**Background**
Pharmaceutical companies put injection pens together in clean halls. They need a guarded assembly machine that serves as a standard base, to which feeders and product tooling are added to order. The maker is a builder of special machines with a small fitting team.

**Goals**
- Handle ribbed pens, 16 mm in diameter and 80 to 110 mm long, in three separate streams. A pen must be able to wait at one head while others in its stream move on.
- Stream 1: three heads that press with up to 2,100 N and screw with up to 2 N m. Streams 2 and 3: two pick-and-place heads each.
- Pick-and-place: 130 mm sideways in 0.25 s, and 90 mm up and down.
- Carry 0.5 kg at each pen's place, and 2 kg of tooling and work at each head.
- Straight working length: 1.5 m in two streams, 1.95 m in the third.
- Let people reach in from all four sides, but only after everything has stopped. Anyone inside must get out without power.

**Constraints**
- Bay: 7.0 m long, 3.2 m deep, 2.7 m clear height, with guards shut and the operator's controls in any position. Mass: 4,000 kg at most.
- Filtered air falls from the ceiling onto the product. Surfaces are wiped down daily. Temperature: 15 to 35 °C.
- Supply: 400 V three-phase, 8 kW; compressed air at 6 bar through G1/2. The control electronics must fit inside the machine.
- EN 60204-1 and ISO 14119 apply.
- Volume: 12 a year. Works cost: EUR 380,000 without feeders. That pays for no moulds or casting patterns.
- The laser's table is 4,000 mm long.

## Design

**Three streams in seven metres**

Pens must be able to wait singly, which rules out an indexing table: everything on it stops together. Pallets on a running belt can wait, but the belt rubs under them beside open product. I choose bought linear-motor tracks, closed into ovals, with independent movers. They cost more than a belt, but they save us developing a drive for twelve machines a year.

Straight stators are 250 mm long and each curve adds 90 mm of straight at both ends. For 1.5 m I need six a side, which gives 1,680 mm; for 1.95 m I need eight, which gives 2,180 mm. The ovals are then 2,100, 2,600 and 2,100 mm long. In one line they take 6.8 m, and 0.2 m of corner posts fills the bay before there is a door pull or a control panel. So two lie in line at the front and the third behind them, in a frame of 5,600 x 1,960 x 2,200 mm.

An aluminium-profile frame would be quick to build, but its slots hold dirt. I weld the frame from stainless 304 box section. It stands on twelve feet, at a mean of 3,500 x 9.81 / 12 = 2.9 kN each. Eight bearers, 80 x 80 x 6, carry the deck. The deck plates are 20 mm aluminium under a 1.5 mm stainless skin. In steel they would add about 1,000 kg to an estimated 3,500 kg and break the 4,000 kg limit. A single deck of 5.4 m doesn't fit the laser, so I split it, into three plates with their seams on bearers.

A weldment is no datum. Shim packs level the deck, and peel shims on 58 track legs bring the track plates into one plane. The steel rails lie on aluminium: over 20 K, half the long rail parts from its plate by 937 x 13e-6 x 20 = 0.24 mm. Each straight rail therefore has one round dowel hole in the middle and slots elsewhere.

**2,100 N on a mover that rolls**

The nest hangs 77 mm outside the rail. Pressing there makes 162 N m, or 3.4 kN across vee rollers 48 mm apart. That doesn't belong on small track rollers, so an adjustable anvil stands 0.1 mm under each mover at the presses and takes the force to the deck.

The press axis is 265 mm from its column, so the column sees 2,100 x 0.265 = 557 N m. A 60/36 mm tube, as under the pick-and-place heads, would tilt 2.1 mrad over its 410 mm. A 90/60 mm tube tilts 0.46 mrad, with 9.7 MPa in its wall. Six M8 at about 13.5 kN each press its top joint together with 23 MPa, so the joint stays shut.

All seven heads have the same lift drive: a 400 W servo and a 16 x 10 ball screw. At 3.8 N m peak and 88 % efficiency it gives 2π x 3.8 x 0.88 / 0.010 = 2,100 N, and 700 N continuously. A 750 W servo would give margin, but seven of them add 2.5 kW and overrun the supply. The quill stands 116 mm from the screw, so the carriage's two guide blocks are set 124 mm apart and take 2.0 kN each. At the pick-and-place spacing of 44 mm they would take 5.5 kN.

For screwing, a 100 W servo drives the quill 3:1 by toothed belt, for 0.9 N m continuously and 2.7 N m peak. Fingers and nest are grooved for the pen's ribs, so torque passes by form. A pad between the jaws does the pressing.

**A fast sideways move in a narrow box**

The heads stand 135 mm apart in boxes 132 mm wide. Moving 130 mm in 0.25 s needs 4 x 0.13 / 0.25² = 8.3 m/s². With an estimated 11 kg on the slide that is 92 N. The lift's screw at 3,000 rpm runs at 0.5 m/s and would take 0.26 s before any acceleration. A flat linear motor with 100 N continuous and 200 N peak does it without gearing. Its stroke is 150 mm. At a runaway 1.5 m/s the slide holds about 12 J, which polyurethane buffers must take in 10 mm, at a mean of 1.2 kN; their rating is still to be checked.

On the press heads the lift motor stands in line above the screw. On the pick-and-place heads it hangs behind the screw and drives it by belt, which keeps that box 340 mm high.

The floor of a moving head has a slot over open product. A tray under the ball screw, a wiper round the quill and a bellows at each end keep it closed over the whole stroke.

**Glass on four sides, air from above**

The guard has no roof, so the filtered air reaches the work. Lifting doors would raise 1.29 m of glass above a 2.1 m opening, far over the ceiling. Sliding doors always cover half the opening and need tracks that catch dirt. I use sixteen hinged leaves of 8 mm toughened glass, at most 871 mm from pivot to free edge.

Each leaf's pull is held at both ends, by a guard lock above and a solenoid bolt below, so a tug doesn't go through the glass. A spring keeps the lock shut without power; a key from outside or a red lever from inside frees it. That also drops the bolts. On a stop the axes brake under power, the contactors open after 0.5 s, and the locks release 3 s later.

**How it is made at twelve a year**

Frame parts are sawn, welded in a jig, and drilled in line afterwards where pivots must agree. Sheet parts are laser cut and deburred, as cloths and hands run along their edges daily; covers and doors are then folded. Machine plates are laser or plasma cut oversize, then milled and reamed. Carriages are milled from solid: 84 a year don't repay a casting pattern. The door stile and pull are extrusions, 192 lengths each a year; the stile's one section gives the hinge nose, screw port and glass pocket together. Belt guards and drip trays are sintered from nylon powder, without a mould.

**Wiring, assembly and service**

Drives and supplies stand behind four doors in the right end of the base, sealed off by a bulkhead and cooled by two filtered fans. Leads run along a tray and up through the hollow columns. An energy chain of 60 mm radius follows each reach slide, and gripper tubes pass through the quill.

The order is: frame, cabinet plates, deck, track plates, rails, movers, stators, columns. Heads are built on the bench and set on their columns, and their hoods follow. The tracks' covers part along the column line and draw out sideways under the heads. Guard leaves, cabinet doors, base covers and the operator's panel come last. A short piece of each straight rail unscrews from below, so a mover comes off with the stators in place.

**Against the brief**

- Pens: met by size; the jaws open to 22 mm, and the fingertips rise 27 mm above a 110 mm pen in its nest.
- Separate waiting: met; every mover is driven on its own, within the queue on its oval.
- Pressing, 2,100 N: not shown; the peak gives just that at an assumed 88 %, with no margin, and only 700 N can be held. The press heads need a screw of shorter lead. I estimate the tool stays within 0.14 mm of the nest's axis, where the pen has 0.25 mm of room; to be tested.
- Screwing, 2 N m: met for short peaks of 2.7 N m.
- Sideways move: 130 mm, met; the slide runs from 18 mm inside the nest to 132 mm outside it. A stroke roughly centred on the nest would end 65 mm outside and miss the move by 130 - 65 = 65 mm. The box reaches 442 mm from its column's axis for this. The rear oval's axis lies 442 mm behind the machine's middle, which leaves 946 - 442 - 442 = 62 mm from box to rear glass, and 946 - 442 - 395 = 109 mm from the glass to a pen put down there. An oval 48 mm further back would leave that pen only 61 mm, tooling included. The price is that nests pass only 12 mm apart between the front and rear ovals. 0.25 s to be tested with the real slide mass. Lift: 90 mm of the 100 mm stroke, met; a 110 mm pen in its nest meets the gripper after 91 mm. With columns 14 mm shorter it would do so after 77 mm. The price is that an 80 mm pen is held only by its top 15 mm.
- Working lengths: 1,680 and 2,180 mm of track, about 1,620 and 2,120 mm for a mover, met.
- Pen's place, 0.5 kg: to be tested at full acceleration.
- Head, 2 kg: met as tooling and work together, 2 x 9.81 = 20 N on a lift that holds 700 N. The fingers alone hold 2 x 60 x 0.3 = 36 N by friction, which is 1.2 kg three times over.
- Bay: at most 6.25 x 2.84 x 2.45 m with the panel arm anywhere in its swing, met.
- Mass: about 3,500 kg, met by estimate.
- Laser: the longest cut part, a track plate, is 2.6 m, met.
- Power: rated outputs add up to about 7.5 kW before losses, so 8 kW would need 7.5 / 8 = 94 % efficiency and is likely missed at full load. The controller must limit which axes run together; the cycle's draw is to be worked out, then tested. 400 V, G1/2 air and electronics inside the base: met.
- Access, escape and both standards: designed for, to be proved on the first machine. The open top leaves a reach over a 2.2 m edge. This stays open until the safety distances to ISO 13857 are worked out; if they fall short, the edge must rise.
- Temperature: met for the rails' slots, with 1 mm of slot travel each way in the straight ones and 0.25 mm in the curved, which need 376 x 13e-6 x 20 = 0.10 mm. The long rail's 0.1 mm joints close after 8 K of cooling and must be drawn wider; the cabinet at 35 °C is to be tested. Cleaning and air flow: to be tested.
- Cost: not costed, so EUR 380,000 isn't shown; parts and hours must be priced before release. The common lift servo, bought tracks and the absence of moulds serve it.

Some weak spots remain open. The guide blocks' slot in the carriages is so close that some may need hand fitting; its tolerance must be matched to the blocks'. The rubber bumpers are good for about 1.4 m/s where movers meet on a curve, and movers run at 2 m/s, so the curves need larger bumpers or a lower speed. After a full-speed crash with heavy tooling, the quill must be checked for run-out; its stress in such a crash has yet to be worked out.

design.py (build123d, millimetres) builds the pieces and their assembly, and ends with product, the parts list, where each made piece names the folder of its shop programs. Its other words: bodies: what moves as one, the first standing still; joins: how the copies of a body hold; joints: a tree, each at 0 in the pose drawn; stops: copies that meet at the end of a range; couples: gears, screws, belts and cables; cables: drawn only; order: each copy with the way it comes from, and how far; show: about six seconds of the product at work; slings: cloth or cord fast to two bodies; yearly: how many are made in a year; spec: the ratings, loads, sizes and flows of such a product; drives: what moves each axis; tools: tool points with their payload; tolerances: datums, sizes and fits that matter, by piece. Part 1 of 7:

FILE: design.py
"""A guarded assembly machine with three oval linear-motor tracks and seven handling modules."""

import math
from collections import defaultdict
from itertools import count, groupby
from typing import NamedTuple

from build123d import *


# ---------------------------------------------------------------- sizes
# Welded frame
LENGTH, WIDTH, HEIGHT = 5600, 1960, 2200
DECK_Z, SILL_Z = 780, 60
POST, CENTRE_POST, GUARD_POST = 100, 140, 120
SIDE = 60  # width of all long members
SILL_H, TOP_H, END_DECK_H = 120, 100, 40
WALL, HEAVY_WALL, TUBE_R = 4, 6, 8  # tube walls, tapped M4 and M6, and corner radius
GUARD_POST_X = (-780, 1140)
FOOT_PLATE_T, CAP_T, FOOT_D, FOOT_M = 20, 2, 100, 20
LEG, UPRIGHT, STRIP = (60, 50), 40, (30, 15)  # sections behind the covers
LEG_X, CABINET_X, INNER_FOOT_Y = (-2040, -460, 1120), 2260, 700  # cross sills and their feet
BEARER = 80  # tubes under the deck
BEARER_X = (-2660, -1830, -1000, -190, 620, 1440, CABINET_X, 2660)
FLOOR_Z, SHEET_T, SHEET_R = 124, 2, 2  # floor of the base; sheet and its bend radius
TRAY, TRAY_X = (1480, 420, 50), (-1660, -180, 1300)  # cable trays
WAY_D, POST_WAY_Z, RAIL_WAY_Z = 25, 400, 10  # cable ways in posts and rails
WAY_ROOM, OUTLET = 32, (15, 12, 6)  # hole that clears a snap bush; cable spigot of a switch or tower: outside, bore, length
END_X, SIDE_Y = (LENGTH - POST) / 2, (WIDTH - SIDE) / 2
INNER_X, INNER_Y, POST_Y = LENGTH / 2 - POST, WIDTH / 2 - SIDE, (WIDTH - POST) / 2
POST_Z, TOP_Z, BASE_Z = SILL_Z + FOOT_PLATE_T, HEIGHT - TOP_H, SILL_Z + SILL_H
END_OPENING = POST_Y - (POST + CENTRE_POST) / 2
END_BAY_Y = (CENTRE_POST + END_OPENING) / 2
LEG_H = DECK_Z - SIDE - BASE_Z
CROSS_SILL_X, CROSS_SILL_TOP = (*LEG_X, CABINET_X), POST_Z + SIDE
FLOOR_BAYS = list(zip((-INNER_X, *(x + POST / 2 for x in CROSS_SILL_X)), (*(x - POST / 2 for x in CROSS_SILL_X), INNER_X)))

# Deck
DECK_T, SKIN_T, SKIN_SEAM = 20, 1.5, 0.6  # plates under the skin
DECK_GAP, DECK_SEAL = 4, (10, 6)  # room for the weldment's error, filled with silicone: depth, and reach over a rail's round corner
DECK_EDGES = (-INNER_X, BEARER_X[2], BEARER_X[4], INNER_X)  # two seams, as the laser's table is 4000 long
DECK_SCREW_X, DECK_SCREW_Y = 20, (-800, -400, 0, 400, 800)
DECK_SHIM = (64, 100, 4)  # a pack on the bearer at each screw, made up to 1 to 7 against a laser plane, so the deck lies level within 0.3
DECK_UNDER = DECK_Z - SKIN_T - DECK_T
BEARER_TOP = DECK_UNDER - DECK_SHIM[2]

# Base covers, air recess and cabinet doors
COVER_PITCH = LEG_X[1] - LEG_X[0]  # the long cover is in three lengths
SHORT_COVER = LEG_X[0] + INNER_X
REAR_COVER = CABINET_X + LEG[0] / 2 - LEG_X[2]  # ends at the cabinet's rear wall
COVER_LIP, COVER_INSET = 22, 36  # returns behind the covers
COVER_SCREW = (15, 200)  # from the end and from the middle
RECESS, RECESS_X, RECESS_Z = (540, 470, 170), -2345, 455  # width, height, depth; its middle
AIR_ROW_Y, AIR_OUT = 85, 85  # the air set's axis, over the middle of the recess and out from its back
AIR_UNITS = (-165, -95, -30, 40, 120)  # shut-off, regulator, branch, fine filter, dump valve
G_HALF, AIR_INLET = (20.955, 1.814), (AIR_UNITS[0] - 50, AIR_ROW_Y, AIR_OUT)  # ISO 228 G1/2: major diameter, pitch
AIR_SCREWS, AIR_HOSE, HOSE_WAY = [(-130, 135), (80, 135)], (190, AIR_ROW_Y), 40
AIR_KNOB_AT, AIR_SWING = (AIR_UNITS[0], AIR_ROW_Y + 35, AIR_OUT), (0, 90)  # open, then shut and vented
CABINET_DOOR, CABINET_WINDOW = (395, 550, 32), (200, 390)  # width, height, depth
CABINET_PIVOT, CABINET_GAP = 14, 5  # concealed pivots
PIVOT_PIN, PIVOT_CASE = (6, 11), (10, 22, 4)  # a sprung pin: diameter, reach from the frame; its case: thread, length, collar
PANE, PANE_FRAME_T, PANE_R = (250, 440, 6), 3, 40  # polycarbonate, clamped behind the window by a frame (EN 60204-1)
PANE_STUDS, PANE_STUD = [(x, y) for x in (-112.5, 112.5) for y in (-170, 0, 170)], (5, 16)  # welded to the door: thread, length
DOOR_SEAL = (6, 9)  # round the back of a door's rim: thickness before it is squeezed into the gap, width
LOCK_AT, LOCK_SCREW, LOCK_PLAY = (60, 51), 14, 0.5  # cam lock, from the top free corner
CAM, CAM_RAMP = (16, 45, 4), (5, 2)  # its tongue: width, reach, thickness; the lead-in that draws the door onto its stop: run, rise
DOOR_STOP = (170, 25, 6)  # bar that the cams turn behind

# Guard
GLASS_T, LEAF_GAP = 8, 3
STILE_R, STILE_REACH = 20, 50
STILE_SLOT, STILE_WALL, STILE_BOSS, STILE_CHEEK = 38, 3, 9, 10  # inside of the extrusion
GASKET_T, GASKET_NIP = 2, 0.3  # rubber channel round the glass's edge, as squeezed, and by how much
GLASS_BOLT_X, GLASS_BOLT_Z = 40, (-550, 0, 550)  # M6 through stile and glass
GLASS_HOLE = 16  # a resin sleeve is cast in each, round the pins of a jig, so a hole may be 3 off its place; 18 of glass are left to the edge
GLASS_WASHER = (26, 3)  # nylon-faced, captive under each screw head that bears on the glass: diameter, thickness
LEAF_STOP, LEAF_STOP_IN, BUMPER_T = (50, 34, 6), 230, 3  # tabs that a leaf shuts on, top and bottom; from the free edge
LEAF_SWING = (0, 90)  # leaves that share a post stay 100 apart at their pulls
STOP_ARM, STOP_ARM_TIP = (85, 8), (-10, 6, 35)  # on a stile's top: length, thickness; its tip's two edges, and the straight that meets the pad
STOP_ARM_SCREW_X, SWING_STOP, SWING_PAD_T = 36, (30, 14, 10), 5  # the block and pad under the top rail that end the swing
PIVOT_IN, PIVOT_BACK = 26, SIDE / 2  # from the jamb and from the outer face
BUSH_D, BUSH_FLANGE, ACCESS_D = 14, 2, 20
LEAF_PLAY, PIVOT_SHIM = 4, 3  # room for the weldment's error, and the shims that are chosen to leave 1 of it
PULL, PULL_IN, PULL_SCREW_Z = (50, 32), 75, (-600, -200, 200, 600)  # width, stand-off; from the free edge; screws from the middle
# The pull is locked at both ends, by a tongue on top and a keeper below, so a tug on it doesn't pass through the glass; 300 N bow it by 2.3
PULL_PAD, PULL_OVER, PULL_END_SCREWS = (28, 1), 2, [(0, 7), (0, 26)]  # nylon strip under its foot; how far it stands beyond the glass; M5 in its ends
PULL_PAD_HOLE = 9  # wide, as the punched strip doesn't hold its length
SWITCH, SWITCH_IN, SWITCH_PITCH = (110, 27, 40), 110, 132  # guard lock: size; from the free edge; between its screws
SWITCH_FLANGE, TONGUE = (148, 44, 6), (16, 20, 6)  # the tongue that its bolt locks: width, length inside the lock, thickness
# One spindle draws the lock's bolt by hand: a key turns it from outside, over the glass, and a red escape lever from inside
RELEASE_AT, RELEASE_D, RELEASE_LEVER, RELEASE_SWING = (30, 12), 9, (50, 16, 12), (0, 90)  # from the lock's middle, under the rail; spindle; lever; locked, then free
BOLT, BOLT_CASE = (8, 12), (18, 16.5, 75)  # solenoid bolt sunk in the deck rail: diameter, stroke; thread, barrel, length
BOLT_CORE, BOLT_FLANGE = (12, 30, 14), (22, 1)  # its armature: diameter, length, depth; the case's rim: diameter, height
KEEPER, KEEPER_EYE = (28, 12, 5), (16, 11)  # width, reach past the bolt, thickness; the hole that the bolt rises through
LEAF_H = TOP_Z - DECK_Z - 2 * BUSH_FLANGE - LEAF_PLAY - STOP_ARM[1]
LEAF_Z = DECK_Z + BUSH_FLANGE + LEAF_H / 2
PULL_Z = (DECK_Z + BOLT_FLANGE[1] + LEAF_PLAY + KEEPER[2] - LEAF_Z, TOP_Z - SWITCH_FLANGE[2] - LEAF_PLAY - TONGUE[2] - LEAF_Z)
GLASS_Z, PULL_OFF = (PULL_Z[0] + PULL_OVER, PULL_Z[1] - PULL_OVER), GLASS_T / 2 + PULL_PAD[1]
BAYS = list(zip((SIDE - INNER_X, *(x + GUARD_POST / 2 for x in GUARD_POST_X)), (*(x - GUARD_POST / 2 for x in GUARD_POST_X), INNER_X)))
WIDE_LEAF, _, NARROW_LEAF = ((b - a) / 2 - PIVOT_IN - LEAF_GAP for a, b in BAYS)
END_LEAF = END_OPENING - PIVOT_IN - 5
END_PIVOT = (LENGTH / 2 - PIVOT_BACK, POST_Y - POST / 2 - PIVOT_IN)
SWITCH_OFF, OUTLET_OFF, BOLT_OFF = 27.5, 13, 13  # inward from the middle of the glass
TOWER_X, TOWER_DROP, TOWER_OUT = 2745, 10, 42  # along the top rail, under its middle, out from its face
TOWER_D, TOWER_TIER, TOWER_BASE, TOWER_SCREW = 70, 56, 40, 40

# Operator panel
ARM_X, ARM_OUT, ARM_REACH, ARM_TOP = 2670, 50, 440, 2420
ARM_D, ARM_WALL, ARM_BEND = 48.3, 3.7, 95  # 1 1/2 inch pipe
ARM_SEAT, ARM_SWING, PANEL_SWING = 2225, (-40, 110), (-45, 45)  # leaves a hand's room between panel and glass
ARM_SCREWS, ARM_SCREW_Z = (90, 210, 330), (128, 50)  # dog points that enter holes in the pipe: angles; heights in the two swivels
SWIVEL_SCREWS = [(x, z) for x in (-50, 50) for z in (-25, 25)]
SWIVEL_PAD = (124, 76, 10)  # welded to the top rail
SWIVEL_OUT = ARM_OUT - SWIVEL_PAD[2]
PANEL, PANEL_Z, PANEL_TOP = (500, 445, 70), 1550, 1725  # width, height, depth; its middle; the face that it hangs by
ADAPTER_H, ADAPTER_T, PANEL_WAYS = 320, 10, (55, -115)  # post behind the panel and its cable holes
SWIVEL_SCREW, SWIVEL_FLANGE, SWIVEL_SEAT = 38, 8, 30  # lower swivel
SCREEN, SCREEN_Y, SCREEN_CUT = (478, 305), 55, (440, 270)
SCREEN_SCREWS = [(x, SCREEN_Y + y) for x in (-229, 229) for y in (-120, 120)]
BUTTON_Y, BUTTON_X, STOP_X = -155, (180, 135, 90, 45, 0), -150
BUTTON_HOLE = 22.3  # IEC 60947-5-1
PANEL_BOSSES = [(x, y) for x in (-232, 232) for y in (-205, 205)]
GRIP_AT, GRIP_PITCH = (-110, 52), 110
SOCKET_AT = (-70, 30)  # service socket in the right side: height, depth

# Tracks: u is the distance from an oval's centre line
OVALS = {"Left": (-1560, -160, 6), "Right": (1105, -160, 8), "Rear": (-250, 442, 6)}  # centre, stator modules a side; movers pass 12 apart between the front and rear ovals
MODULE, LEAD_IN, OVAL_R = 250, 90, 210  # a straight stator; the straight built into each curve; the cover's radius
TRACK_LEG_U, TRACK_LEG_PITCH = 165, 270
TRACK_LEG_H, TRACK_LEG_D, TRACK_LEG_FOOT = 98, 25, 45
TRACK_SHIM = 2  # on every leg and pedestal, peeled in steps of 0.05 until their tops lie in one plane within 0.1 a metre
TRACK_T, TRACK_R, STATOR_H, OVAL_COVER_T = 20, 205, 95, 5
# A cover is four panels of 8 to 13 kg that part along the columns' line, so each draws out sideways under the modules
END_COVER, PANEL_SEAM, PANEL_SCREW = 1050, 0.6, (40, 30)  # length of a plain panel; joints, closed by a bead of silicone; screws from the joints
STATOR_U = (85, 110, 135)  # edge of the flange, inner and outer face of the wall
STATOR_NECK, STATOR_FACE, STATOR_HEAD, COIL_H = 12, 205, 46, 40  # flange thickness; u, underside and height of the coils
STATOR_SCREW_U, STATOR_SCREW_X = 97, 90
CURVE_RELIEF, CURVE_BLEND = 1.7, 30  # a curve's face steps back over this length, so the air gap stays about 1
RAIL_U, RAIL_W, RAIL_Z, RAIL_VEE = 188, 24, 19, 3  # double-edged vee rail
RAIL_GATE, RAIL_DOWEL_IN = 125, 25  # a piece of each straight that is unscrewed from below to take a mover off; dowels from a rail's ends
# A straight rail has one round dowel hole; its other holes are slots, as 20 K lengthen the plate by 0.24 more on each side of that dowel
RAIL_SLOT = 2
CURVE_RAIL_SLOT = 0.5  # a curved rail's second dowel hole is this much longer in line with the first
STATOR_PIN = (6, 8, 60)  # two under each module: diameter, length, from its middle
STATOR_SLOT = (1, 6.05, 9)  # one pin stands in a round hole, the other in a slot that points at it: travel, width, depth
FEED_X = {"Left": -1300, "Right": 1900, "Rear": -600}  # where cables enter each oval
PEDESTAL_D, PEDESTAL_SPIGOT, CABLE_BORE = 60, (44, 8), 36
TRACK_Z = DECK_Z + TRACK_LEG_H + TRACK_SHIM + TRACK_T

# Movers
ROLLER_R, ROLLER_H, ROLLER_PLAY, OUTER_ROLLER_X, AIR_GAP = 12, 14, 0.04, 28, 1
ROLLER_SPIGOT, ECCENTRIC = (8, 4), 0.5  # diameter, length; the outer rollers are turned on theirs until they bear
OUTER_U = RAIL_U + RAIL_W / 2 + ROLLER_R + ROLLER_PLAY
INNER_U = 2 * RAIL_U - OUTER_U
CURVE_SAG = OUTER_U - math.sqrt(OUTER_U**2 - OUTER_ROLLER_X**2)  # a mover runs this much further in on a curve
INNER_ROLLER_X = math.sqrt(INNER_U**2 - (INNER_U - CURVE_SAG) ** 2)  # which keeps all four rollers on the rail
ROLLERS = [(s * x, u) for x, u in ((OUTER_ROLLER_X, OUTER_U), (INNER_ROLLER_X, INNER_U)) for s in (-1, 1)]
MOVER_Z, MOVER_T, MOVER_W = RAIL_Z + ROLLER_H / 2 + 1, 10, 76
MOVER_U = (152, 232, 295)  # inner edge, where it widens for the nest, outer edge
MAGNET, MAGNET_SCREW_Z, BRACKET = (44, 8, COIL_H), (18, 40), (40, 12, 50)
# Over the magnets two support rollers run on the stators' wear strip. They stand in line with the outer vee rollers, so they bear on straights and curves alike.
# Of 340 N of magnetic pull each takes 112, each outer vee roller takes 58 radially, and no moment is left for the vee
SUPPORT, SUPPORT_STUD = (19, 6), (0.5, 10)  # diameter, width; collar, M5 thread
BRACKET_WING, MAGNET_ROOM = (72, 16), (MAGNET[0] + 1, MAGNET[1] - 0.5)  # the bracket's head, which carries them: span, height; its recess: width, depth
WEAR_STRIP_U = OUTER_U - SUPPORT[0] / 2 - ROLLER_PLAY
BRACKET_U, BRACKET_SCREW_X = STATOR_FACE + AIR_GAP + MAGNET[1], 12
NEST, NEST_U = (100, 60, 50), 265
NEST_POCKET = (16.5, 35)  # diameter and depth, for a ribbed 16 mm pen, 80 to 110 long
NEST_KEYWAY = (4, 20)  # two grooves take its ribs, and so the screwing torque: diameter, depth
NEST_SCREWS, NEST_PINS = [(-32, 0), (32, 0)], [(-20, -18), (20, 18)]
FREE_MOVER_X, MOVER_LENGTH = 2020, NEST[0] + 2 * BUMPER_T  # over both bumpers
CURVE_BUMPER, CURVE_BUMPER_U = (10, 8.4, 5), 168  # on a curve two movers meet at their inner ends: base, tip, height; its place

# Modules: x across, v outward from the column, z from the underside of the box
MODULE_PITCH, BOX_W, FLOOR_T = 135, 132, 15
HOOD_T, HOOD_R, HOOD_SEAM, HOOD_SCREW_X = 1.5, 12, 0.2, 46
HOOD_PLAY, HOOD_FOAM = 1.5, 2.2  # gap round a floor, and the foam band that closes it
TRANSFER_LID = (6, 2, 5)  # height over the hood, depth in it, edge radius
HATCH, HATCH_Z, HATCH_SEAL = (98, 452), 328, (3, 2, 0.8)  # front cover of a press; its middle; its foam: rim, thickness, squeeze
HATCH_CUT, HATCH_SCREWS = (62, 400), [(x, z) for x in (-41, 41) for z in (-210, 0, 210)]
TRANSFER_V, TRANSFER_H, TRANSFER_Z = (-50, 442), 340, 1199  # so high that a pen of 110 in its nest meets the gripper after 91 of the lift
PRESS_V, PRESS_Z = (-100, 200, 320), 1310  # rear, step, front
PRESS_H = (560, 640, 750)  # seam under the head, rear top, head top
PRESS_X, FRONT_X, REAR_X = -2205, 968, 398  # middles of the three stations
LOOP_Z, GROMMET_D = (305, 445), 14  # where the lift's cable leaves the box and enters it again
GLAND_POST, GLAND_SCREW_X, HOOD_SLOT = (40, 470, 15), 11, (22, 460)  # the loop stays on this post when the slotted hood is lifted
DOWEL, DOWEL_PLAY = (6, 20), 0.02  # ISO 2338, half in each of the pieces that it locates: pressed into one, with this play in the other
DOWEL_POSITION = 0.03  # position tolerance of the dowel holes between a module's floor and its upright plate
INSERT_D, INSERT_R, FLOOR_EARTH = 34, 10.5, (52, 0)  # seal round the cables, their circle; earth screw
PRESS_LEADS, TRANSFER_LEADS, EARTH_LEAD = (6, 4, 4, 4, 9, 3), (4, 4, 3.5, 5, 8, 4), 3  # diameters round the insert and in its middle
FLANGE, FLANGE_T, FLANGE_SCREW, FLANGE_DOWEL_V = (124, 160), 15, (48, 62), 66  # foot of a column
ANVIL_POST, ANVIL_HEAD, ANVIL_STUD = (30, 118), (24, 10), 37  # diameter, height; across flats, height; M12
ANVIL_GAP = 0.1  # under a mover, set by the thread with a feeler gauge
CAMERA_AT, CAMERA_POST, CAMERA_TOP = (-1775, 205), 35, 1465
CAMERA_Z, CAMERA_REACH, CAMERA_TURN = 1060, 265, 168  # behind the movers' path, looking at the passing pens from 80 away
CAMERA_FLANGE, CAMERA_SCREW_R, CAMERA_WAY, CAMERA_WALL = (90, 10), 33, 50, 5

# Lift unit, about its ball screw
LIFT, LIFT_DOWN, CARRIAGE_UP = 100, 70, 161  # stroke; how far down it stands; the carriage's underside at the top
PLATE_X, GUIDE_H, GUIDE_V = -42, 24, 48
GUIDE_RAIL, GUIDE_BLOCK, GUIDE_PITCH, BLOCK_SCREW = (15, 12.5), (34, 40), 60, 13  # size 15 profile rail
LIFT_RAIL, LIFT_RAIL_TOP, BLOCK_Z, RAIL_THREAD = 200, 253, (20, 64), 12
SCREW_D, SCREW_LEAD = 16, 10
NUT, NUT_FLANGE, NUT_CIRCLE = (28, 57), (48, 10, 40), 38  # DIN 69051 nut: body; flange diameter, thickness, flats
NUT_HOLES = (45, 90, 135, 225, 270, 315)  # DIN 69051-5, hole pattern 1: on the flange's long axis and 45 degrees to each side
SHELF_X, SHELF_W, SHELF_SCREW = 22, 48, 12  # the blocks that carry the screw
FOOT_Z, FOOT_H, BUMPER_H, BEARING_BLOCK_H = 20, 16, 8, 24
HEEL, HEEL_SCREW_Z, HEEL_DOWEL_Z = (18, 54), (10, 44), 27  # the bearing block's tall foot, which takes the thrust: thickness, height
PAIR_D, SCREW_PAIR, QUILL_PAIR = 28, (12, 16), (15, 14)  # bearing pairs 7001 DB and 71902 DB: outside; bore, width
LOWER_BEARING, LOWER_Z = (10, 26, 8), FOOT_Z + 3  # 6000, the screw's floating end
LOWER_SEAT, LOWER_FIT = (26.01, 13), 0.004  # the outer ring slides in an H7 seat, 2 clear of its floor; the journal is k5
CIRCLIP, CIRCLIP_GROOVE = (13.2, 1, 3), (9.6, 1.1)  # DIN 471 for 10: outside, thickness, opening; its groove
CAP, CAP_SCREWS = (36, 46, 4), [(x, v) for x in (-12, 12) for v in (-17, 17)]
SERVO, SERVO_PILOT, SERVO_SHAFT, SERVO_CIRCLE = (60, 135), 50, (14, 30), 70  # 60 mm servo flange
SERVO_SCREWS = [(s * SERVO_CIRCLE / math.sqrt(8), t * SERVO_CIRCLE / math.sqrt(8)) for s in (-1, 1) for t in (-1, 1)]
SERVO_SOCKET = (19, 26, 24)  # off the axis, width, height
MOTOR_PLATE = (32, 12)  # half its width, thickness
SIDE_MOTOR, INLINE_MOTOR_Z = (-75, 229), 298  # v and z of the flange behind the screw; z of the flange over it
TENSION_SLOT = (4, 7.2)  # the motor plate slides in two, to tension the belt: travel, width
DRIVE_Z, PULLEY_H, COUPLING = 243, 20, (32, 40)
LIFT_PULLEY = (20, 5)  # HTD: teeth, pitch
KEYS = {10: (3, 12, 1.8, 1.4), 14: (5, 16, 3, 2.3)}  # DIN 6885 by shaft: width and height, length, depth in the shaft and in the hub
SCREW_KEY_Z, SERVO_KEY_Z, SHAFT_FLAT = DRIVE_Z + PULLEY_H / 2, 20, 0.5
FIT, NIP = 0.01, 0.1  # interference of a bearing seat; how far a ring stands proud, so that its cap clamps it
BLOCK_SLOT = (GUIDE_BLOCK[0] + 0.04, 3)  # its walls carry the pressing moment into the blocks
CARRIAGE_X, CARRIAGE_V = (PLATE_X + GUIDE_H - BLOCK_SLOT[1], 20), (-28, 27.5, 70)  # v: end of the nut arm, wall, far side
CARRIAGE_ARM, CARRIAGE_H = 30, 84
BOARD, BOARD_Z, BOARD_SCREWS = (44, 64, 1.6), 200, [(-17, 14), (17, 14)]
HALL_Y, PLUG_Y = -24, 0  # on the board
BEARING_BLOCK_Z = CARRIAGE_UP + CARRIAGE_ARM + NUT_FLANGE[1] + BUMPER_H
BEARING_TOP = BEARING_BLOCK_Z + BEARING_BLOCK_H + NIP

# Reach slide of a transfer module
REACH, TRANSFER_TOOL_X = (-85, 65), 28  # from near mid-travel, as drawn: in to park, out to a place beside the track
OVER_NEST = -67  # so the slide reaches 132 out from the nest, 2 more than a pen's move
REACH_PLATE, REACH_PLATE_T = (-110, 70, 18, 266), 10  # from and to in v, from and to in z
REACH_RAIL, REACH_RAIL_Z, REACH_BLOCK_V = 320, (39, 166), (-62, 38)  # the rails run on 15 beyond the blocks at both ends
BUFFER, DOG_Z = (20, 30, 12), 68  # diameter, length, height of its axis; the buffers meet a dog, not the guide blocks
REACH_STOP, REACH_STOP_SCREWS = (50, 20, 22), [(-17, 0), (3, 0)]
REACH_DOG, REACH_DOG_SCREWS = (30, *REACH_STOP[1:]), [(-8, 0), (8, 0)]
FORCER, FORCER_Z, MAGNET_TRACK, MAGNET_TRACK_PITCH = (90, 50, 15), 105, (250, 50, 8), 50
FORCER_SCREWS = [(v, z) for v in (-25, 25) for z in (-15, 15)]
SCALE_Z, SCALE, RIDE_HEIGHT = 140, (8, 0.4), 0.8  # an optical tape, which the magnets' field doesn't disturb: width, thickness; the head's gap
READ_HEAD, HEAD_SCREW_V = (36, 16.5, GUIDE_H - SCALE[1] - RIDE_HEIGHT), 10
BACK_PLATE, BACK_T = (0, 432, 190), 12  # from and to in v, top
BACK_SCREW_V, BACK_DOWEL_V = (15, 45, 140, 240, 335, 402), (90, 290)
TRANSFER_SCREW_V, FORCER_V, REACH_STROKE = NEST_U - OVER_NEST - GUIDE_V, sum(REACH_BLOCK_V) / 2, REACH[1] - REACH[0]
BACK_X = TRANSFER_TOOL_X + PLATE_X - REACH_PLATE_T - GUIDE_H
REACH_MIDDLE = TRANSFER_SCREW_V + FORCER_V + sum(REACH) / 2
CHAIN, CHAIN_X, CHAIN_R = (30, 17, 2.5), -47, 60  # energy chain: width, height, wall; its middle; bend radius
CHAIN_END, CHAIN_END_V, CHAIN_SCREW_V = 30, -70, 8  # its end brackets: length; place of the moving one on the slide
CHAIN_Z = BACK_PLATE[2] + CHAIN[1] / 2
CHAIN_FIXED_V, CHAIN_TOP = TRANSFER_SCREW_V + CHAIN_END_V + sum(REACH) / 2, CHAIN_Z + 2 * CHAIN_R
BELT_GUARD, BELT_GUARD_SCREW_V = (22, -99, 23, 244, 3), (-95, 0)  # half its width, from and to in v, lower edge, wall
SPIRAL_R, SPIRAL_PITCH, SPIRAL_TURNS, TWIN = 14, 11, 3, 2.6  # twin spiral tube over the quill, as it stands with the lift up; half its tubes' spacing
# The floor's slot is closed over the whole stroke: by a tray that travels under the ball screw and wipes the quill, and a bellows at each end of it
FLOOR_SLOT, SLOT_BEHIND, SLOT_AHEAD = 31, 20, 10  # width; room for the gripper's tubes; room for the buffer's stroke
SLOT_RIM, RIM_PLAY = (37, 1.5, 8), 0.5  # keeps what lies on the floor from the slot, and guides the bellows: width, sheet, where its bent ends widen
DRIP_V, DRIP_WALL, DRIP_SCREW_V = (-28, 67), 1.5, 17  # the tray's ends, from the screw's axis
DRIP_CUP, WIPER = (36, 32, 35, 42), (28, 4, 0.5)  # takes the tool's hub: outside, bore, ceiling, top; outside, height, squeeze
FOLDS, FOLD_SECTION, FOLD_DEPTH, FOLD_CLOTH, FOLDED = 11, (58, 20), 10, 0.4, 19  # a bellows is 19 to 169 long, and would be taut at 220
BELLOWS_ENDS = [TRANSFER_SCREW_V + v + reach + s * FOLDED for v, reach, s in zip(DRIP_V, REACH, (-1, 1))]

# Turning head of a press module
PRESS_TOOL_X, PRESS_QUILL_V, NOSE = 14, 116, (25, 30)  # the carriage's nose: beyond the quill, thickness
PRESS_SKIRT = 80  # the carriage reaches this much further down, and the lift stands this much higher: its blocks are 124 apart
# At 2100 N the plate and its rib let the bearing block give 0.06 and tilt 0.9 mrad, and the tool stays within 0.14 of the nest's axis
PRESS_PLATE, PRESS_T = (-60, 236, 395, 100), 25  # from and to in v, top, where the top begins
PRESS_PLATE_SCREW_V, PRESS_PLATE_DOWEL_V = (-45, 25, 45, 65, 150, 200), (-20, 175)
GUSSET, GUSSET_V, GUSSET_SCREW_Z = (84, 90, 22), 227, (30, 75)  # foot, back, tips; place; screws in the back
RIB, RIB_V, RIB_SCREW_Z = (84, 340, 40), 110, (40, 110, 180, 250, 320)  # likewise; it reaches up to the bearing block
GUSSET_SCREW_X = (35, 70)  # screws in the foot of both
RAIL_PIN, RAIL_PIN_Z = (6, 12, 3.5), 115  # dowels that the rail leans on under the pressing moment: diameter, length, standing out
TURN_MOTOR, TURN_PILOT, TURN_SCREW_V = (40, 95), 30, 23  # 40 mm servo flange
TURN_MOTOR_V, STAND, STAND_WALL = 61, (40, 62, 36, 8), -14  # width, length, height, top; the face of its one wall, outside the belt's loop
# The stand slides on two slots: 3 toward the quill to slip the belt over the flanges, and up to 1 back to tension it
STAND_SCREWS, STAND_SLOT, STAND_SLACK, STAND_POCKET = [(-12, -22), (12, -22)], (4, 4.5, 8), 3, 12  # slot: travel, width, depth; the heads' pockets
TURN_PULLEYS, TURN_BELT_Z = ((16, 3), (48, 3)), 9  # HTD: teeth, pitch
QUILL_BUSH, BUSH_SCREW_X, BUSH_FLOAT = (23, 54, 32, 6), 20, 0.5  # sleeve, flange length, width, thickness; it floats each way until it is screwed tight on the quill
PRESS_SCREW_V = NEST_U - PRESS_QUILL_V

# Quills and tools
QUILL_D, QUILL_BORE, QUILL_SEAT, TOOL_SEAT = 20, 10, 15, 16
TRANSFER_QUILL, PRESS_QUILL = (129, 30), (400, 50)  # between the shoulders, top seat
QUILL_THREAD = (1, 9)  # M15 x 1: pitch, length
LEAD, DOWEL_FIT = 0.5, 0.03  # lead-in of seats and shaft ends; dowel holes are reamed this much under
TOOL_HUB, TOOL_FLANGE, TOOL_PILOT = (28, 40), (50, 6), (14, 2)  # diameter, height
TOOL_WINDOW = (16, -26)  # cross hole by which the leads leave the hub: diameter, height
AIR_PORT, ELBOW = (6, -16), (12, 14, 8)  # two M5 in a gripper's rear face: beside the middle, height; push-in elbow: stand-off, height, diameter
DOG_POINTS = {4: (2.5, 2), 5: (3.5, 2.5), 8: (5.5, 4)}  # ISO 4028 by thread: diameter, length
TOOL_SCREW, SENSOR_H = 19, 18
GRIPPER, JAW_X = (58, 36, 32), (11, 25)  # an open jaw's inner and outer face
PAD, PAD_SCREWS = (8, GRIPPER[1], 10), [(0, -14), (0, 14)]  # presses on the work between the jaws, which so carry none of the force
LINER_BORE, TOOL_SET_SCREWS = 9, (0, 90)
JAW_STROKE, JAW_DROP, JAW_PINION = 6, 8, 4
FINGER, FINGER_BASE, FINGER_SCREWS = (6, 18, 28), 6, [(JAW_X[1] - 4, y) for y in (-4.5, 4.5)]

# Cabinet
MOUNT, MOUNT_Y, MOUNT_Z, MOUNT_SCREWS = (780, 470, 4), 475, 435, (370, 200)
DRIVE, DRIVE_X, DRIVE_Y = (60, 220, 180), [-300 + 70 * k for k in range(7)], 60
COMPUTER, COMPUTER_X = (80, 180, 130), 210
RESISTOR, RESISTOR_X = (40, 200, 60), 300
DIN_Y, DIN_LENGTH, DIN_SCREW_X = (180, -140, 30), 700, (-335, 335)  # EN 60715 rails, 35 x 7.5: controls, supplies, terminals
WIRE_WAY_Y = (95, -35)  # over and under the terminals
FUSES, FUSE_PITCH = {"Left": 6, "Right": 6, "Rear": 6, "I/O": 4, "safety": 6, "computer": 6, "drives": 10, "fans": 2}, 5  # 24 V branches, amperes
# The row: the 0 V feed; a pair, 24 V and bridged 0 V, for each branch and for the second fan; one terminal for each of eleven earths; two spare
TERMINALS, TERMINAL_PITCH, FIRST_EARTH = 32, 8.2, 19
DIN_DEVICES = {  # rail, places along it, width, height, depth
    "Breaker": (0, [-222, -164], 54, 88, 72),
    "Contactor": (0, [-95, -35], 55, 95, 110),
    "Safety controller": (0, [60], 90, 100, 120),
    "IO terminals": (0, [215], 190, 100, 70),
    "Mains filter": (1, [-295], 70, 140, 110),
    "Track supply": (1, [-203, -91, 21], 110, 125, 130),
    "Control supply": (1, [134], 110, 125, 130),
    "Fuse module": (1, [270], 45, 90, 115),
    "Terminal row": (2, [190], TERMINALS * TERMINAL_PITCH, 60, 50),
}
VALVE_BLOCK, VALVE_Y, VALVE_SCREW, VALVE_PITCH = (70, 240, 75), -520, 108, 22
BULKHEAD_X, ROOF_Z = CABINET_X - UPRIGHT / 2, 740  # welded sheets that part the cabinet from the base and the deck
FRONT_WALL_Y, REAR_WALL_Y = -INNER_Y - TUBE_R, WIDTH / 2 - TUBE_R - 2 * SHEET_T  # their inner faces; the front one stands behind the long cover
WALL_X, WALL_Z = (CABINET_X + LEG[0] / 2, INNER_X), (BASE_Z, DECK_Z - SIDE)
ENTRY_CUT, ENTRY, ENTRY_Z, ENTRY_SCREWS = (164, 76), (180, 112, 12), 240, [(x, z) for x in (-70, 70) for z in (-47, 47)]  # sealed cable entry in the bulkhead
FAN, FAN_SCREW, FAN_CUT, FILTER = (120, 38), 52.5, 114, (130, 12)
FANS_AT, OUTLETS_AT = [(2385, 290), (2385, 470)], [(2590, 430), (2590, 600)]  # x, z in the rear and the front wall
VENTS_AT = [(x, y) for x in (1500, 1700, 1900) for y in (-600, 600)]
ISOLATOR_AT, ISOLATOR, ISOLATOR_PLATE, ISOLATOR_SCREW = (2560, 640), (62, 90), (92, 8), 38  # x, z in the rear wall; body and front plate: square, depth
ISOLATOR_SWING, MAINS_AT, MAINS_M, MAINS_D = (0, 90), (2600, 260), 32, 15  # on, then off; the gland in the rear wall, its thread and its cable
RISER_X, EARTH_AT, PLATE_EARTH = 2545, (CABINET_X + 30, 300, CROSS_SILL_TOP), (300, -205)
DOOR_EARTH, SILL_EARTH, LUG = (50, 90), (90, 70), (16, 1)  # from the pivot: along and up the door; along and behind on the sill; a ring lug's reach and thickness
LOCK_WASHER_T = 0.7

UP, DOWN, PX, NX, PY, NY = (0, 0, 1), (0, 0, -1), (1, 0, 0), (-1, 0, 0), (0, 1, 0), (0, -1, 0)
BOTTOM = (Align.CENTER, Align.CENTER, Align.MIN)
PITCH = {3: 0.5, 4: 0.7, 5: 0.8, 6: 1, 8: 1.25, 10: 1.5, 12: 1.75, 18: 1, 20: 2.5}
TAP_DRILL = {3: 2.5, 4: 3.3, 5: 4.2, 6: 5, 8: 6.8, 10: 8.5, 12: 10.2, 18: 17, 20: 17.5}
CLEARANCE = {3: 3.4, 4: 4.5, 5: 5.5, 6: 6.6, 8: 9, 10: 11}


# ---------------------------------------------------------------- features
class Drilled(NamedTuple):
    """A hole from the point `at` into the piece. kind: plain, tap, sunk (for ISO 10642) or ream."""

    at: tuple
    along: tuple
    kind: str
    size: float
    depth: float
    blind: bool

    @property
    def d(self):
        return {"tap": TAP_DRILL, "sunk": CLEARANCE}[self.kind][self.size] if self.kind in ("tap", "sunk") else self.size

    @property
    def full_depth(self):
        return self.depth + (3 * PITCH[self.size] if self.blind and self.kind == "tap" else 0)


def holes(kind, size, points, along, depth, blind=False):
    return [Drilled(tuple(p), along, kind, size, depth, blind) for p in points]


def clear(m, points, along, depth):
    return holes("plain", CLEARANCE[m], points, along, depth)


def dowel_holes(points, along, through=0, pressed=False):
    """Reamed for half a dowel, or through a piece that thick."""
    return holes("ream", DOWEL[0] + (-DOWEL_FIT if pressed else DOWEL_PLAY), points, along, through or DOWEL[1] / 2 + 2, not through)


def at_z(points, z):
    return [(x, y, z) for x, y in points]


def square(half):
    return [(x, y) for x in (-half, half) for y in (-half, half)]


def polar(r, degrees):
    return r * math.cos(math.radians(degrees)), r * math.sin(math.radians(degrees))


def spun(*profile):
    """The solid that a profile of (radius, z) makes about Z."""
    return Solid.revolve(Face(Wire.make_polygon([(r, 0, z) for r, z in profile])), 360, Axis.Z)


def drill(*patterns):
    """Cuts the holes into the piece being built. Threads stand at their major diameter."""
    for _, same in groupby([h for pattern in patterns for h in pattern], key=lambda h: h[1:]):
        same = list(same)
        h = same[0]
        r, end = h.d / 2, -h.full_depth
        mouths = {"tap": [(h.size / 2, 0), (h.size / 2, -h.depth), (r, -h.depth)], "sunk": [(1.12 * h.size, 0), (r, r - 1.12 * h.size)]}
        mouth = mouths.get(h.kind, [(r, 0)])
        floor = [(r, end), (0, end - 0.3 * h.d)] if h.blind else [(0, end)] if h.kind == "tap" else [(r, end), (0, end)]
        tool = spun((0, 0), *(mouth[:2] if h.kind == "tap" and not h.blind else mouth), *floor)
        with Locations(*[Plane(k.at, z_dir=-Vector(k.along)).location for k in same]):
            add(tool, mode=Mode.SUBTRACT)


def slab(xs, ys, zs, mode=Mode.ADD):
    """A box between the given ends along X, Y and Z; a single number is a centred width."""
    ends = [sorted(v) if isinstance(v, tuple) else (-v / 2, v / 2) for v in (xs, ys, zs)]
    with Locations(tuple(a for a, _ in ends)):
        Box(*(b - a for a, b in ends), align=Align.MIN, mode=mode)


def boss(d, length, *starts, along=UP, mode=Mode.ADD):
    """Cylinders from the given points."""
    with Locations(*[Plane(p, z_dir=along).location for p in starts or [(0, 0, 0)]]):
        Cylinder(d / 2, length, align=BOTTOM, mode=mode)


def bore(d, length, *starts, along=UP):
    boss(d, length, *starts, along=along, mode=Mode.SUBTRACT)


def seat(d, depth, start=(0, 0, 0), along=UP):
    """A bore with a lead-in."""
    with Locations(Plane(start, z_dir=along).location):
        add(spun((0, 0), (d / 2 + LEAD, 0), (d / 2, LEAD), (d / 2, depth), (0, depth)), mode=Mode.SUBTRACT)


def sector(r, angles, zs, mode=Mode.ADD):
    add(Solid.make_cylinder(r, zs[1] - zs[0], Plane((0, 0, zs[0]), x_dir=(*polar(1, angles[0]), 0), z_dir=UP), angles[1] - angles[0]), mode=mode)


def swing_stop(r, swing, zs, pocket):
    """A lug, or the pocket whose ends stop it after that swing."""
    if pocket:
        sector(r + 0.2, (swing[0] - 10, swing[1] + 10), (zs[0] - 0.1, zs[1] + 0.1), Mode.SUBTRACT)
    else:
        sector(r, (-10, 10), zs)


def hexagon(across, zs, mode=Mode.ADD):
    with BuildSketch(Plane.XY.offset(zs[0])) as outline:
        RegularPolygon(across / 2, 6, major_radius=False)
    extrude(outline.sketch, zs[1] - zs[0], mode=mode)


def turned(profile, *patterns):
    with BuildPart() as part:
        with BuildSketch(Plane.XZ):
            Polygon(*profile, align=None)
        revolve(axis=Axis.Z)
        drill(*patterns)
    return part.part


def ring(outer, inner, height, *patterns):
    return turned([(inner / 2, 0), (outer / 2, 0), (outer / 2, height), (inner / 2, height)], *patterns)


def tube(w, h, length, *patterns, wall=WALL, plane=Plane.YZ):
    """Box section about its middle: along X, or along Z with plane XY."""
    with BuildPart() as part:
        with BuildSketch(plane):
            RectangleRounded(w, h, TUBE_R)
            RectangleRounded(w - 2 * wall, h - 2 * wall, TUBE_R - wall, mode=Mode.SUBTRACT)
        extrude(amount=length / 2, both=True)
        drill(*patterns)
    return part.part


def plate(w, h, t, *patterns, r=0, at=(0, 0), cut=()):
    """Flat stock on z = 0; cut: (x, y, d) or (x, y, w, h) of openings that the laser makes."""
    with BuildPart() as part:
        with BuildSketch():
            with Locations(at):
                RectangleRounded(w, h, r) if r else Rectangle(w, h)
            cut_outs(cut)
        extrude(amount=t)
        drill(*patterns)
    return part.part


class Tray(NamedTuple):
    """A sheet on z = 0 with its sides bent up. sides: their directions in degrees; cut: (x, y, d) or (x, y, w, h);
    side_holes: (side, place along it, height, d)."""

    w: float
    h: float
    depth: float
    sides: tuple = (0, 90, 180, 270)
    inset: float = 0
    cut: tuple = ()
    side_holes: tuple = ()

    @property
    def web(self):
        bend = SHEET_T + SHEET_R
        return self.w - 2 * bend * (0 in self.sides), self.h - 2 * bend * (90 in self.sides)


def cut_outs(cut, mode=Mode.SUBTRACT):
    for x, y, *size in cut:
        with Locations((x, y)):
            Circle(size[0] / 2, mode=mode) if len(size) == 1 else RectangleRounded(*size, 4, mode=mode)


def folded(tray):
    bend = SHEET_T + SHEET_R
    with BuildPart() as part:
        with BuildSketch():
            Rectangle(*tray.web)
            cut_outs(tray.cut)
        extrude(amount=SHEET_T)
        for side in tray.sides:
            out, span = tray.web[:: 1 if side % 180 == 0 else -1]
            turn = Rot(Z=side)
            with BuildSketch(Plane(turn * Plane.XZ.location)):
                with Locations((out / 2, bend)):
                    Circle(bend)
                    Circle(SHEET_R, mode=Mode.SUBTRACT)
                    Rectangle(bend, bend, align=(Align.MIN, Align.MAX), mode=Mode.INTERSECT)
                with Locations((out / 2 + SHEET_R, bend)):
                    Rectangle(SHEET_T, tray.depth - bend, align=Align.MIN)
            extrude(amount=span / 2 - tray.inset, both=True)
            for _, place, height, d in (h for h in tray.side_holes if h[0] == side):
                bore(d, SHEET_T, (turn * Pos(out / 2 + SHEET_R, place, height)).position, along=(*polar(1, side), 0))
    return part.part


def swing(beside, behind, half):
    """Degrees until a door face, `half` from its pivot, meets the rounded corner of the post."""
    x, y = beside + TUBE_R, behind - TUBE_R
    return round(180 - math.degrees(math.asin((half + TUBE_R) / math.hypot(x, y)) + math.atan2(y, x)), 1)


# ---------------------------------------------------------------- standard parts
KEY, CLINCH_HOLE = {3: 2.5, 4: 3, 5: 4, 6: 5, 8: 6, 10: 8}, 5.4


def cap_screw(m, length):
    head = {3: 5.5, 4: 7, 5: 8.5, 6: 10, 8: 13, 10: 16}[m]
    with BuildPart() as part:
        add(spun((0, -length), (m / 2, -length), (m / 2, 0), (head / 2, 0), (head / 2, m), (0, m)))
        hexagon(KEY[m], (0.45 * m, m), Mode.SUBTRACT)
    return part.part


def sunk_screw(m, length):
    with BuildPart() as part:
        add(spun((0, -length), (m / 2, -length), (m / 2, -0.62 * m), (1.12 * m, 0), (0, 0)))
        hexagon(KEY[m] - 0.5 - 0.5 * (m > 4), (-0.44 * m, 0), Mode.SUBTRACT)
    return part.part


def button_screw(m, length):
    with BuildPart() as part:
        add(spun((0, -length), (m / 2, -length), (m / 2, 0), (0.95 * m, 0), (0.95 * m, 0.1 * m), (0.75 * m, 0.36 * m), (0.4 * m, 0.55 * m),
                 (0, 0.55 * m)))
        hexagon(0.6 * m, (0.2 * m, 0.55 * m), Mode.SUBTRACT)
    return part.part


def glass_screw(length):
    with BuildPart() as part:
        add(button_screw(6, length))
        boss(*GLASS_WASHER, along=DOWN)
    return part.part


def set_screw(m, length):
    with BuildPart() as part:
        add(spun((0, -length), (0.38 * m, -length), (m / 2, 0.12 * m - length), (m / 2, 0), (0, 0)))
        hexagon(m / 2, (-0.39 * length, 0), Mode.SUBTRACT)
    return part.part


def dog_screw(m, length):
    d, point = DOG_POINTS[m]
    with BuildPart() as part:
        add(spun((0, -length), (d / 2, -length), (d / 2, point - length), (m / 2, point - length), (m / 2, 0), (0, 0)))
        hexagon(m / 2, (-0.6 * m, 0), Mode.SUBTRACT)
    return part.part


def dog_holes(m, r, wall, z, angles):
    """Holes through the wall of a tube about Z, for dog points."""
    return [Drilled((*polar(r, a), z), tuple(round(c, 6) for c in (*polar(-1, a), 0)), "plain", DOG_POINTS[m][0] + 0.1, wall + 0.5, False) for a in angles]


def clinch_nut():
    return turned([(2, -0.9), (CLINCH_HOLE / 2, -0.9), (CLINCH_HOLE / 2, 0), (3.95, 0), (3.95, 2), (2, 2)])


def shoulder_screw(d, shoulder, m, thread, head):
    with BuildPart() as part:
        add(spun((0, -shoulder - thread), (m / 2, -shoulder - thread), (m / 2, -shoulder), (d / 2 - 0.02, -shoulder), (d / 2 - 0.02, 0),
                 (head / 2, 0), (head / 2, head / 2), (0, head / 2)))
        hexagon(d / 2, (head / 5, head / 2), Mode.SUBTRACT)
    return part.part


def hex_screw(m, length):
    with BuildPart() as part:
        boss(m, length, along=DOWN)
        hexagon(1.6 * m, (0, 0.7 * m))
    return part.part


def dowel(d, length):
    return turned([(0, 0), (0.4 * d, 0), (d / 2, 0.1 * d), (d / 2, length - 0.1 * d), (0.4 * d, length), (0, length)])


def snap_bush(hole, wall, inner=0):
    """Lines a cable hole: its flange lies on z = 0, its barb snaps out under the wall."""
    r, bore_r = hole / 2, (inner or hole - 4) / 2
    return turned([(bore_r, 1.5), (r + 2, 1.5), (r + 2, 0), (r, 0), (r, -wall), (r + 0.5, -wall), (r - 0.5, -wall - 3), (bore_r, -wall - 3)])

def lug(m):
    """A crimped ring lug on z = 0, its barrel along X."""
    reach, t = LUG
    with BuildPart() as part:
        boss(2 * m, t)
        slab((0, reach), 4, (0, t))
        boss(5, 7, (reach, 0, 2.6), along=NX)
        bore(m + 0.4, t)
    return part.part


def nut(m, across, height):
    with BuildPart() as part:
        hexagon(across, (0, height))
        bore(m, height)
    return part.part


def slotted_nut(m, d, height):
    with BuildPart() as part:
        add(ring(d, m, height))
        with PolarLocations(d / 2, 4):
            Box(3, 3, 2 * height, mode=Mode.SUBTRACT)
    return part.part


# ---------------------------------------------------------------- frame
class Leaf(NamedTuple):
    """A guard leaf: its pivot, the way it points, the side of it (+1 left) that looks outward, its reach, its glass."""

    pivot: tuple
    heading: float
    out: int
    reach: float
    glass: str

    def point(self, x, y, z=0):
        return tuple((Pos(*self.pivot) * Rot(Z=self.heading) * Pos(x, y * self.out, z)).position)

    def switch(self, along):
        return self.point(self.reach - SWITCH_IN + along, -OUTLET_OFF)

    def outlet(self, z=0):
        return self.point(self.reach - SWITCH_IN, -OUTLET_OFF, z)

    def bolt(self, z=0, inward=0):
        return self.point(self.reach - PULL_IN, -BOLT_OFF - inward, z)


def side_leaves(side):
    kinds = [(WIDE_LEAF, "Wide glass"), (WIDE_LEAF, "Wide glass"), (NARROW_LEAF, "Narrow glass")]
    return [Leaf((x + way * PIVOT_IN, side * SIDE_Y), 90 - 90 * way, side * way, *kind) for bay, kind in zip(BAYS, kinds)
            for x, way in zip(bay, (1, -1))]


def end_leaves(end):
    return [Leaf((end * END_PIVOT[0], side * END_PIVOT[1]), -90 * side, end * side, END_LEAF, "End glass") for side in (-1, 1)]


def pivot_holes(points, height, way, wall=WALL):
    """Seats for the pivot bushes in one wall of a rail, and holes for the screw heads in the other."""
    return (holes("ream", BUSH_D, at_z(points, way * height / 2), (0, 0, -way), wall)
            + holes("plain", ACCESS_D, at_z(points, -way * height / 2), (0, 0, way), wall))


def bolt_holes(points, height, wall=WALL):
    """Threads for the solenoid bolts in a deck rail's top wall, and holes for their barrels in the other."""
    return (holes("tap", BOLT_CASE[0], at_z(points, height / 2), DOWN, wall)
            + holes("plain", TAP_DRILL[BOLT_CASE[0]], at_z(points, -height / 2), UP, wall))


def deck_rail_holes(side):
    leaves = side_leaves(side)
    return pivot_holes([(leaf.pivot[0], 0) for leaf in leaves], SIDE, 1) + bolt_holes([(leaf.bolt()[0], -side * BOLT_OFF) for leaf in leaves], SIDE)


def top_rail_holes(leaves, local):
    screws, outlets = [local(leaf.switch(s * SWITCH_PITCH / 2)) for leaf in leaves for s in (-1, 1)], [local(leaf.outlet()) for leaf in leaves]
    return (pivot_holes([local(leaf.pivot) for leaf in leaves], TOP_H, -1) + holes("tap", 5, at_z(screws, -TOP_H / 2), UP, WALL)
            + holes("plain", OUTLET[0] + 0.5, at_z(outlets, -TOP_H / 2), UP, WALL))


def long_rail_holes(side):
    face, inward, tower = side * SIDE / 2, (0, -side, 0), side * TOWER_X
    found = top_rail_holes(side_leaves(side), lambda p: (p[0], p[1] - side * SIDE_Y))
    found += holes("plain", WAY_D, [(end * END_X, 0, -TOP_H / 2) for end in (-1, 1)], UP, WALL)
    found += holes("plain", WAY_D, [(end * END_X, -face, RAIL_WAY_Z) for end in (-1, 1)], (0, side, 0), WALL)
    found += (holes("tap", 4, [(tower + s * TOWER_SCREW, face, -TOWER_DROP) for s in (-1, 1)], inward, WALL)
              + holes("plain", OUTLET[0] + 0.5, [(tower, face, -TOWER_DROP)], inward, WALL))
    if side < 0:
        found += holes("plain", WAY_D, [(ARM_X, face, 0)], inward, WALL)
    return found


CABINET_PIVOTS = [(LENGTH / 2 - CABINET_PIVOT - END_X, s * (END_OPENING / 2 - CABINET_PIVOT - CABINET_GAP)) for s in (-1, 1)]
SLOT_W = GLASS_T + 2 * GASKET_T
STILE_HALF = SLOT_W / 2 + STILE_CHEEK
STOP_ARM_SCREWS = [(STOP_ARM_SCREW_X, s * (STILE_HALF - STILE_CHEEK / 2)) for s in (-1, 1)]
STILE_HOLES = ([h for way in (-1, 1) for h in holes("tap", 10, [(0, 0, way * LEAF_H / 2)], (0, 0, -way), 22)]
               + [h for way in (-1, 1) for h in holes("tap", 5, at_z(STOP_ARM_SCREWS, way * LEAF_H / 2), (0, 0, -way), 14, True)]  # either end may be the top
               + holes("sunk", 6, [(GLASS_BOLT_X, -STILE_HALF, z) for z in GLASS_BOLT_Z], PY, STILE_CHEEK)
               + holes("tap", 6, [(GLASS_BOLT_X, STILE_HALF, z) for z in GLASS_BOLT_Z], NY, STILE_CHEEK))
CORNER_POST_HOLES = holes("plain", WAY_D, [(0, POST / 2, POST_WAY_Z - (POST_Z + TOP_Z) / 2)], NY, WALL)
FOOT_PLATE_HOLES = holes("tap", FOOT_M, [(0, 0, FOOT_PLATE_T)], DOWN, FOOT_PLATE_T)
END_SILL_HOLES = holes("tap", PIVOT_CASE[0], [(y, -x, SILL_H / 2) for x, y in CABINET_PIVOTS], DOWN, HEAVY_WALL)
CROSS_SILL_HOLES = (holes("plain", 24, [(s * INNER_FOOT_Y, 0, -SIDE / 2) for s in (-1, 1)], UP, WALL)
                    + holes("tap", 4, [(VALVE_Y + s * VALVE_SCREW, 0, SIDE / 2) for s in (-1, 1)], DOWN, WALL))
LEG_HOLES = holes("tap", 4, [(s * COVER_SCREW[0], -LEG[1] / 2, t * COVER_SCREW[1]) for s in (-1, 1) for t in (-1, 1)], PY, WALL)
STRIP_HOLES = holes("tap", 4, [(0, t * COVER_SCREW[1], STRIP[1]) for t in (-1, 1)], DOWN, STRIP[1])
UPRIGHT_H = BEARER_TOP - BEARER - CROSS_SILL_TOP
UPRIGHT_HOLES = holes("tap", 6, [(UPRIGHT / 2, 0, MOUNT_Z + t * MOUNT_SCREWS[1] - CROSS_SILL_TOP - UPRIGHT_H / 2) for t in (-1, 1)], NX, HEAVY_WALL)
BEARER_HOLES = holes("tap", 6, [(y, s * DECK_SCREW_X, BEARER / 2) for y in DECK_SCREW_Y for s in (-1, 1)], DOWN, HEAVY_WALL)
SWIVEL_PAD_HOLES = holes("tap", 6, at_z(SWIVEL_SCREWS, SWIVEL_PAD[2]), DOWN, SWIVEL_PAD[2])
END_TOP_RAIL_HOLES = top_rail_holes(end_leaves(1), lambda p: (p[1], END_X - p[0]))
CABLE_TRAY = Tray(*TRAY, sides=(90, 270), inset=10, cut=tuple((x, y, 30, 12) for x in range(-600, 601, 400) for y in (-120, 0, 120)))  # slots for cable ties


def end_deck_rail_holes(hand):
    along, line = END_PIVOT[1] - END_BAY_Y, END_X - END_PIVOT[0]
    return (pivot_holes([(hand * along, line)], END_DECK_H, 1, HEAVY_WALL)
            + bolt_holes([(hand * (along - END_LEAF + PULL_IN), line + BOLT_OFF)], END_DECK_H, HEAVY_WALL)
            + holes("tap", PIVOT_CASE[0], [(y, -x, -END_DECK_H / 2) for x, y in CABINET_PIVOTS], UP, HEAVY_WALL))


def make_corner_post():
    return tube(POST, POST, TOP_Z - POST_Z, CORNER_POST_HOLES, plane=Plane.XY)


def make_centre_post():
    return tube(POST, CENTRE_POST, TOP_Z - POST_Z, plane=Plane.XY)


def make_guard_post():
    return tube(GUARD_POST, SIDE, TOP_Z - DECK_Z, plane=Plane.XY)


def make_jamb():
    return tube(SIDE, SIDE, TOP_Z - DECK_Z, plane=Plane.XY)


def make_leg():
    return tube(*LEG, LEG_H, LEG_HOLES, plane=Plane.XY)


def make_upright():
    return tube(UPRIGHT, UPRIGHT, UPRIGHT_H, UPRIGHT_HOLES, wall=HEAVY_WALL, plane=Plane.XY)


def make_long_sill():
    return tube(SIDE, SILL_H, 2 * INNER_X)


def make_end_sill():
    return tube(POST, SILL_H, END_OPENING, END_SILL_HOLES, wall=HEAVY_WALL)


def make_cross_sill():
    return tube(POST, SIDE, 2 * INNER_Y, CROSS_SILL_HOLES)


def make_deck_rail():
    return tube(SIDE, SIDE, 2 * INNER_X, deck_rail_holes(-1))


def make_rear_deck_rail():
    return tube(SIDE, SIDE, 2 * INNER_X, deck_rail_holes(1))


def make_left_end_deck_rail():
    return tube(POST, END_DECK_H, END_OPENING, end_deck_rail_holes(-1), wall=HEAVY_WALL)


def make_right_end_deck_rail():
    return tube(POST, END_DECK_H, END_OPENING, end_deck_rail_holes(1), wall=HEAVY_WALL)


def make_bearer():
    return tube(BEARER, BEARER, 2 * INNER_Y, BEARER_HOLES, wall=HEAVY_WALL)


def make_front_top_rail():
    return tube(SIDE, TOP_H, LENGTH - 2 * CAP_T, long_rail_holes(-1))


def make_rear_top_rail():
    return tube(SIDE, TOP_H, LENGTH - 2 * CAP_T, long_rail_holes(1))
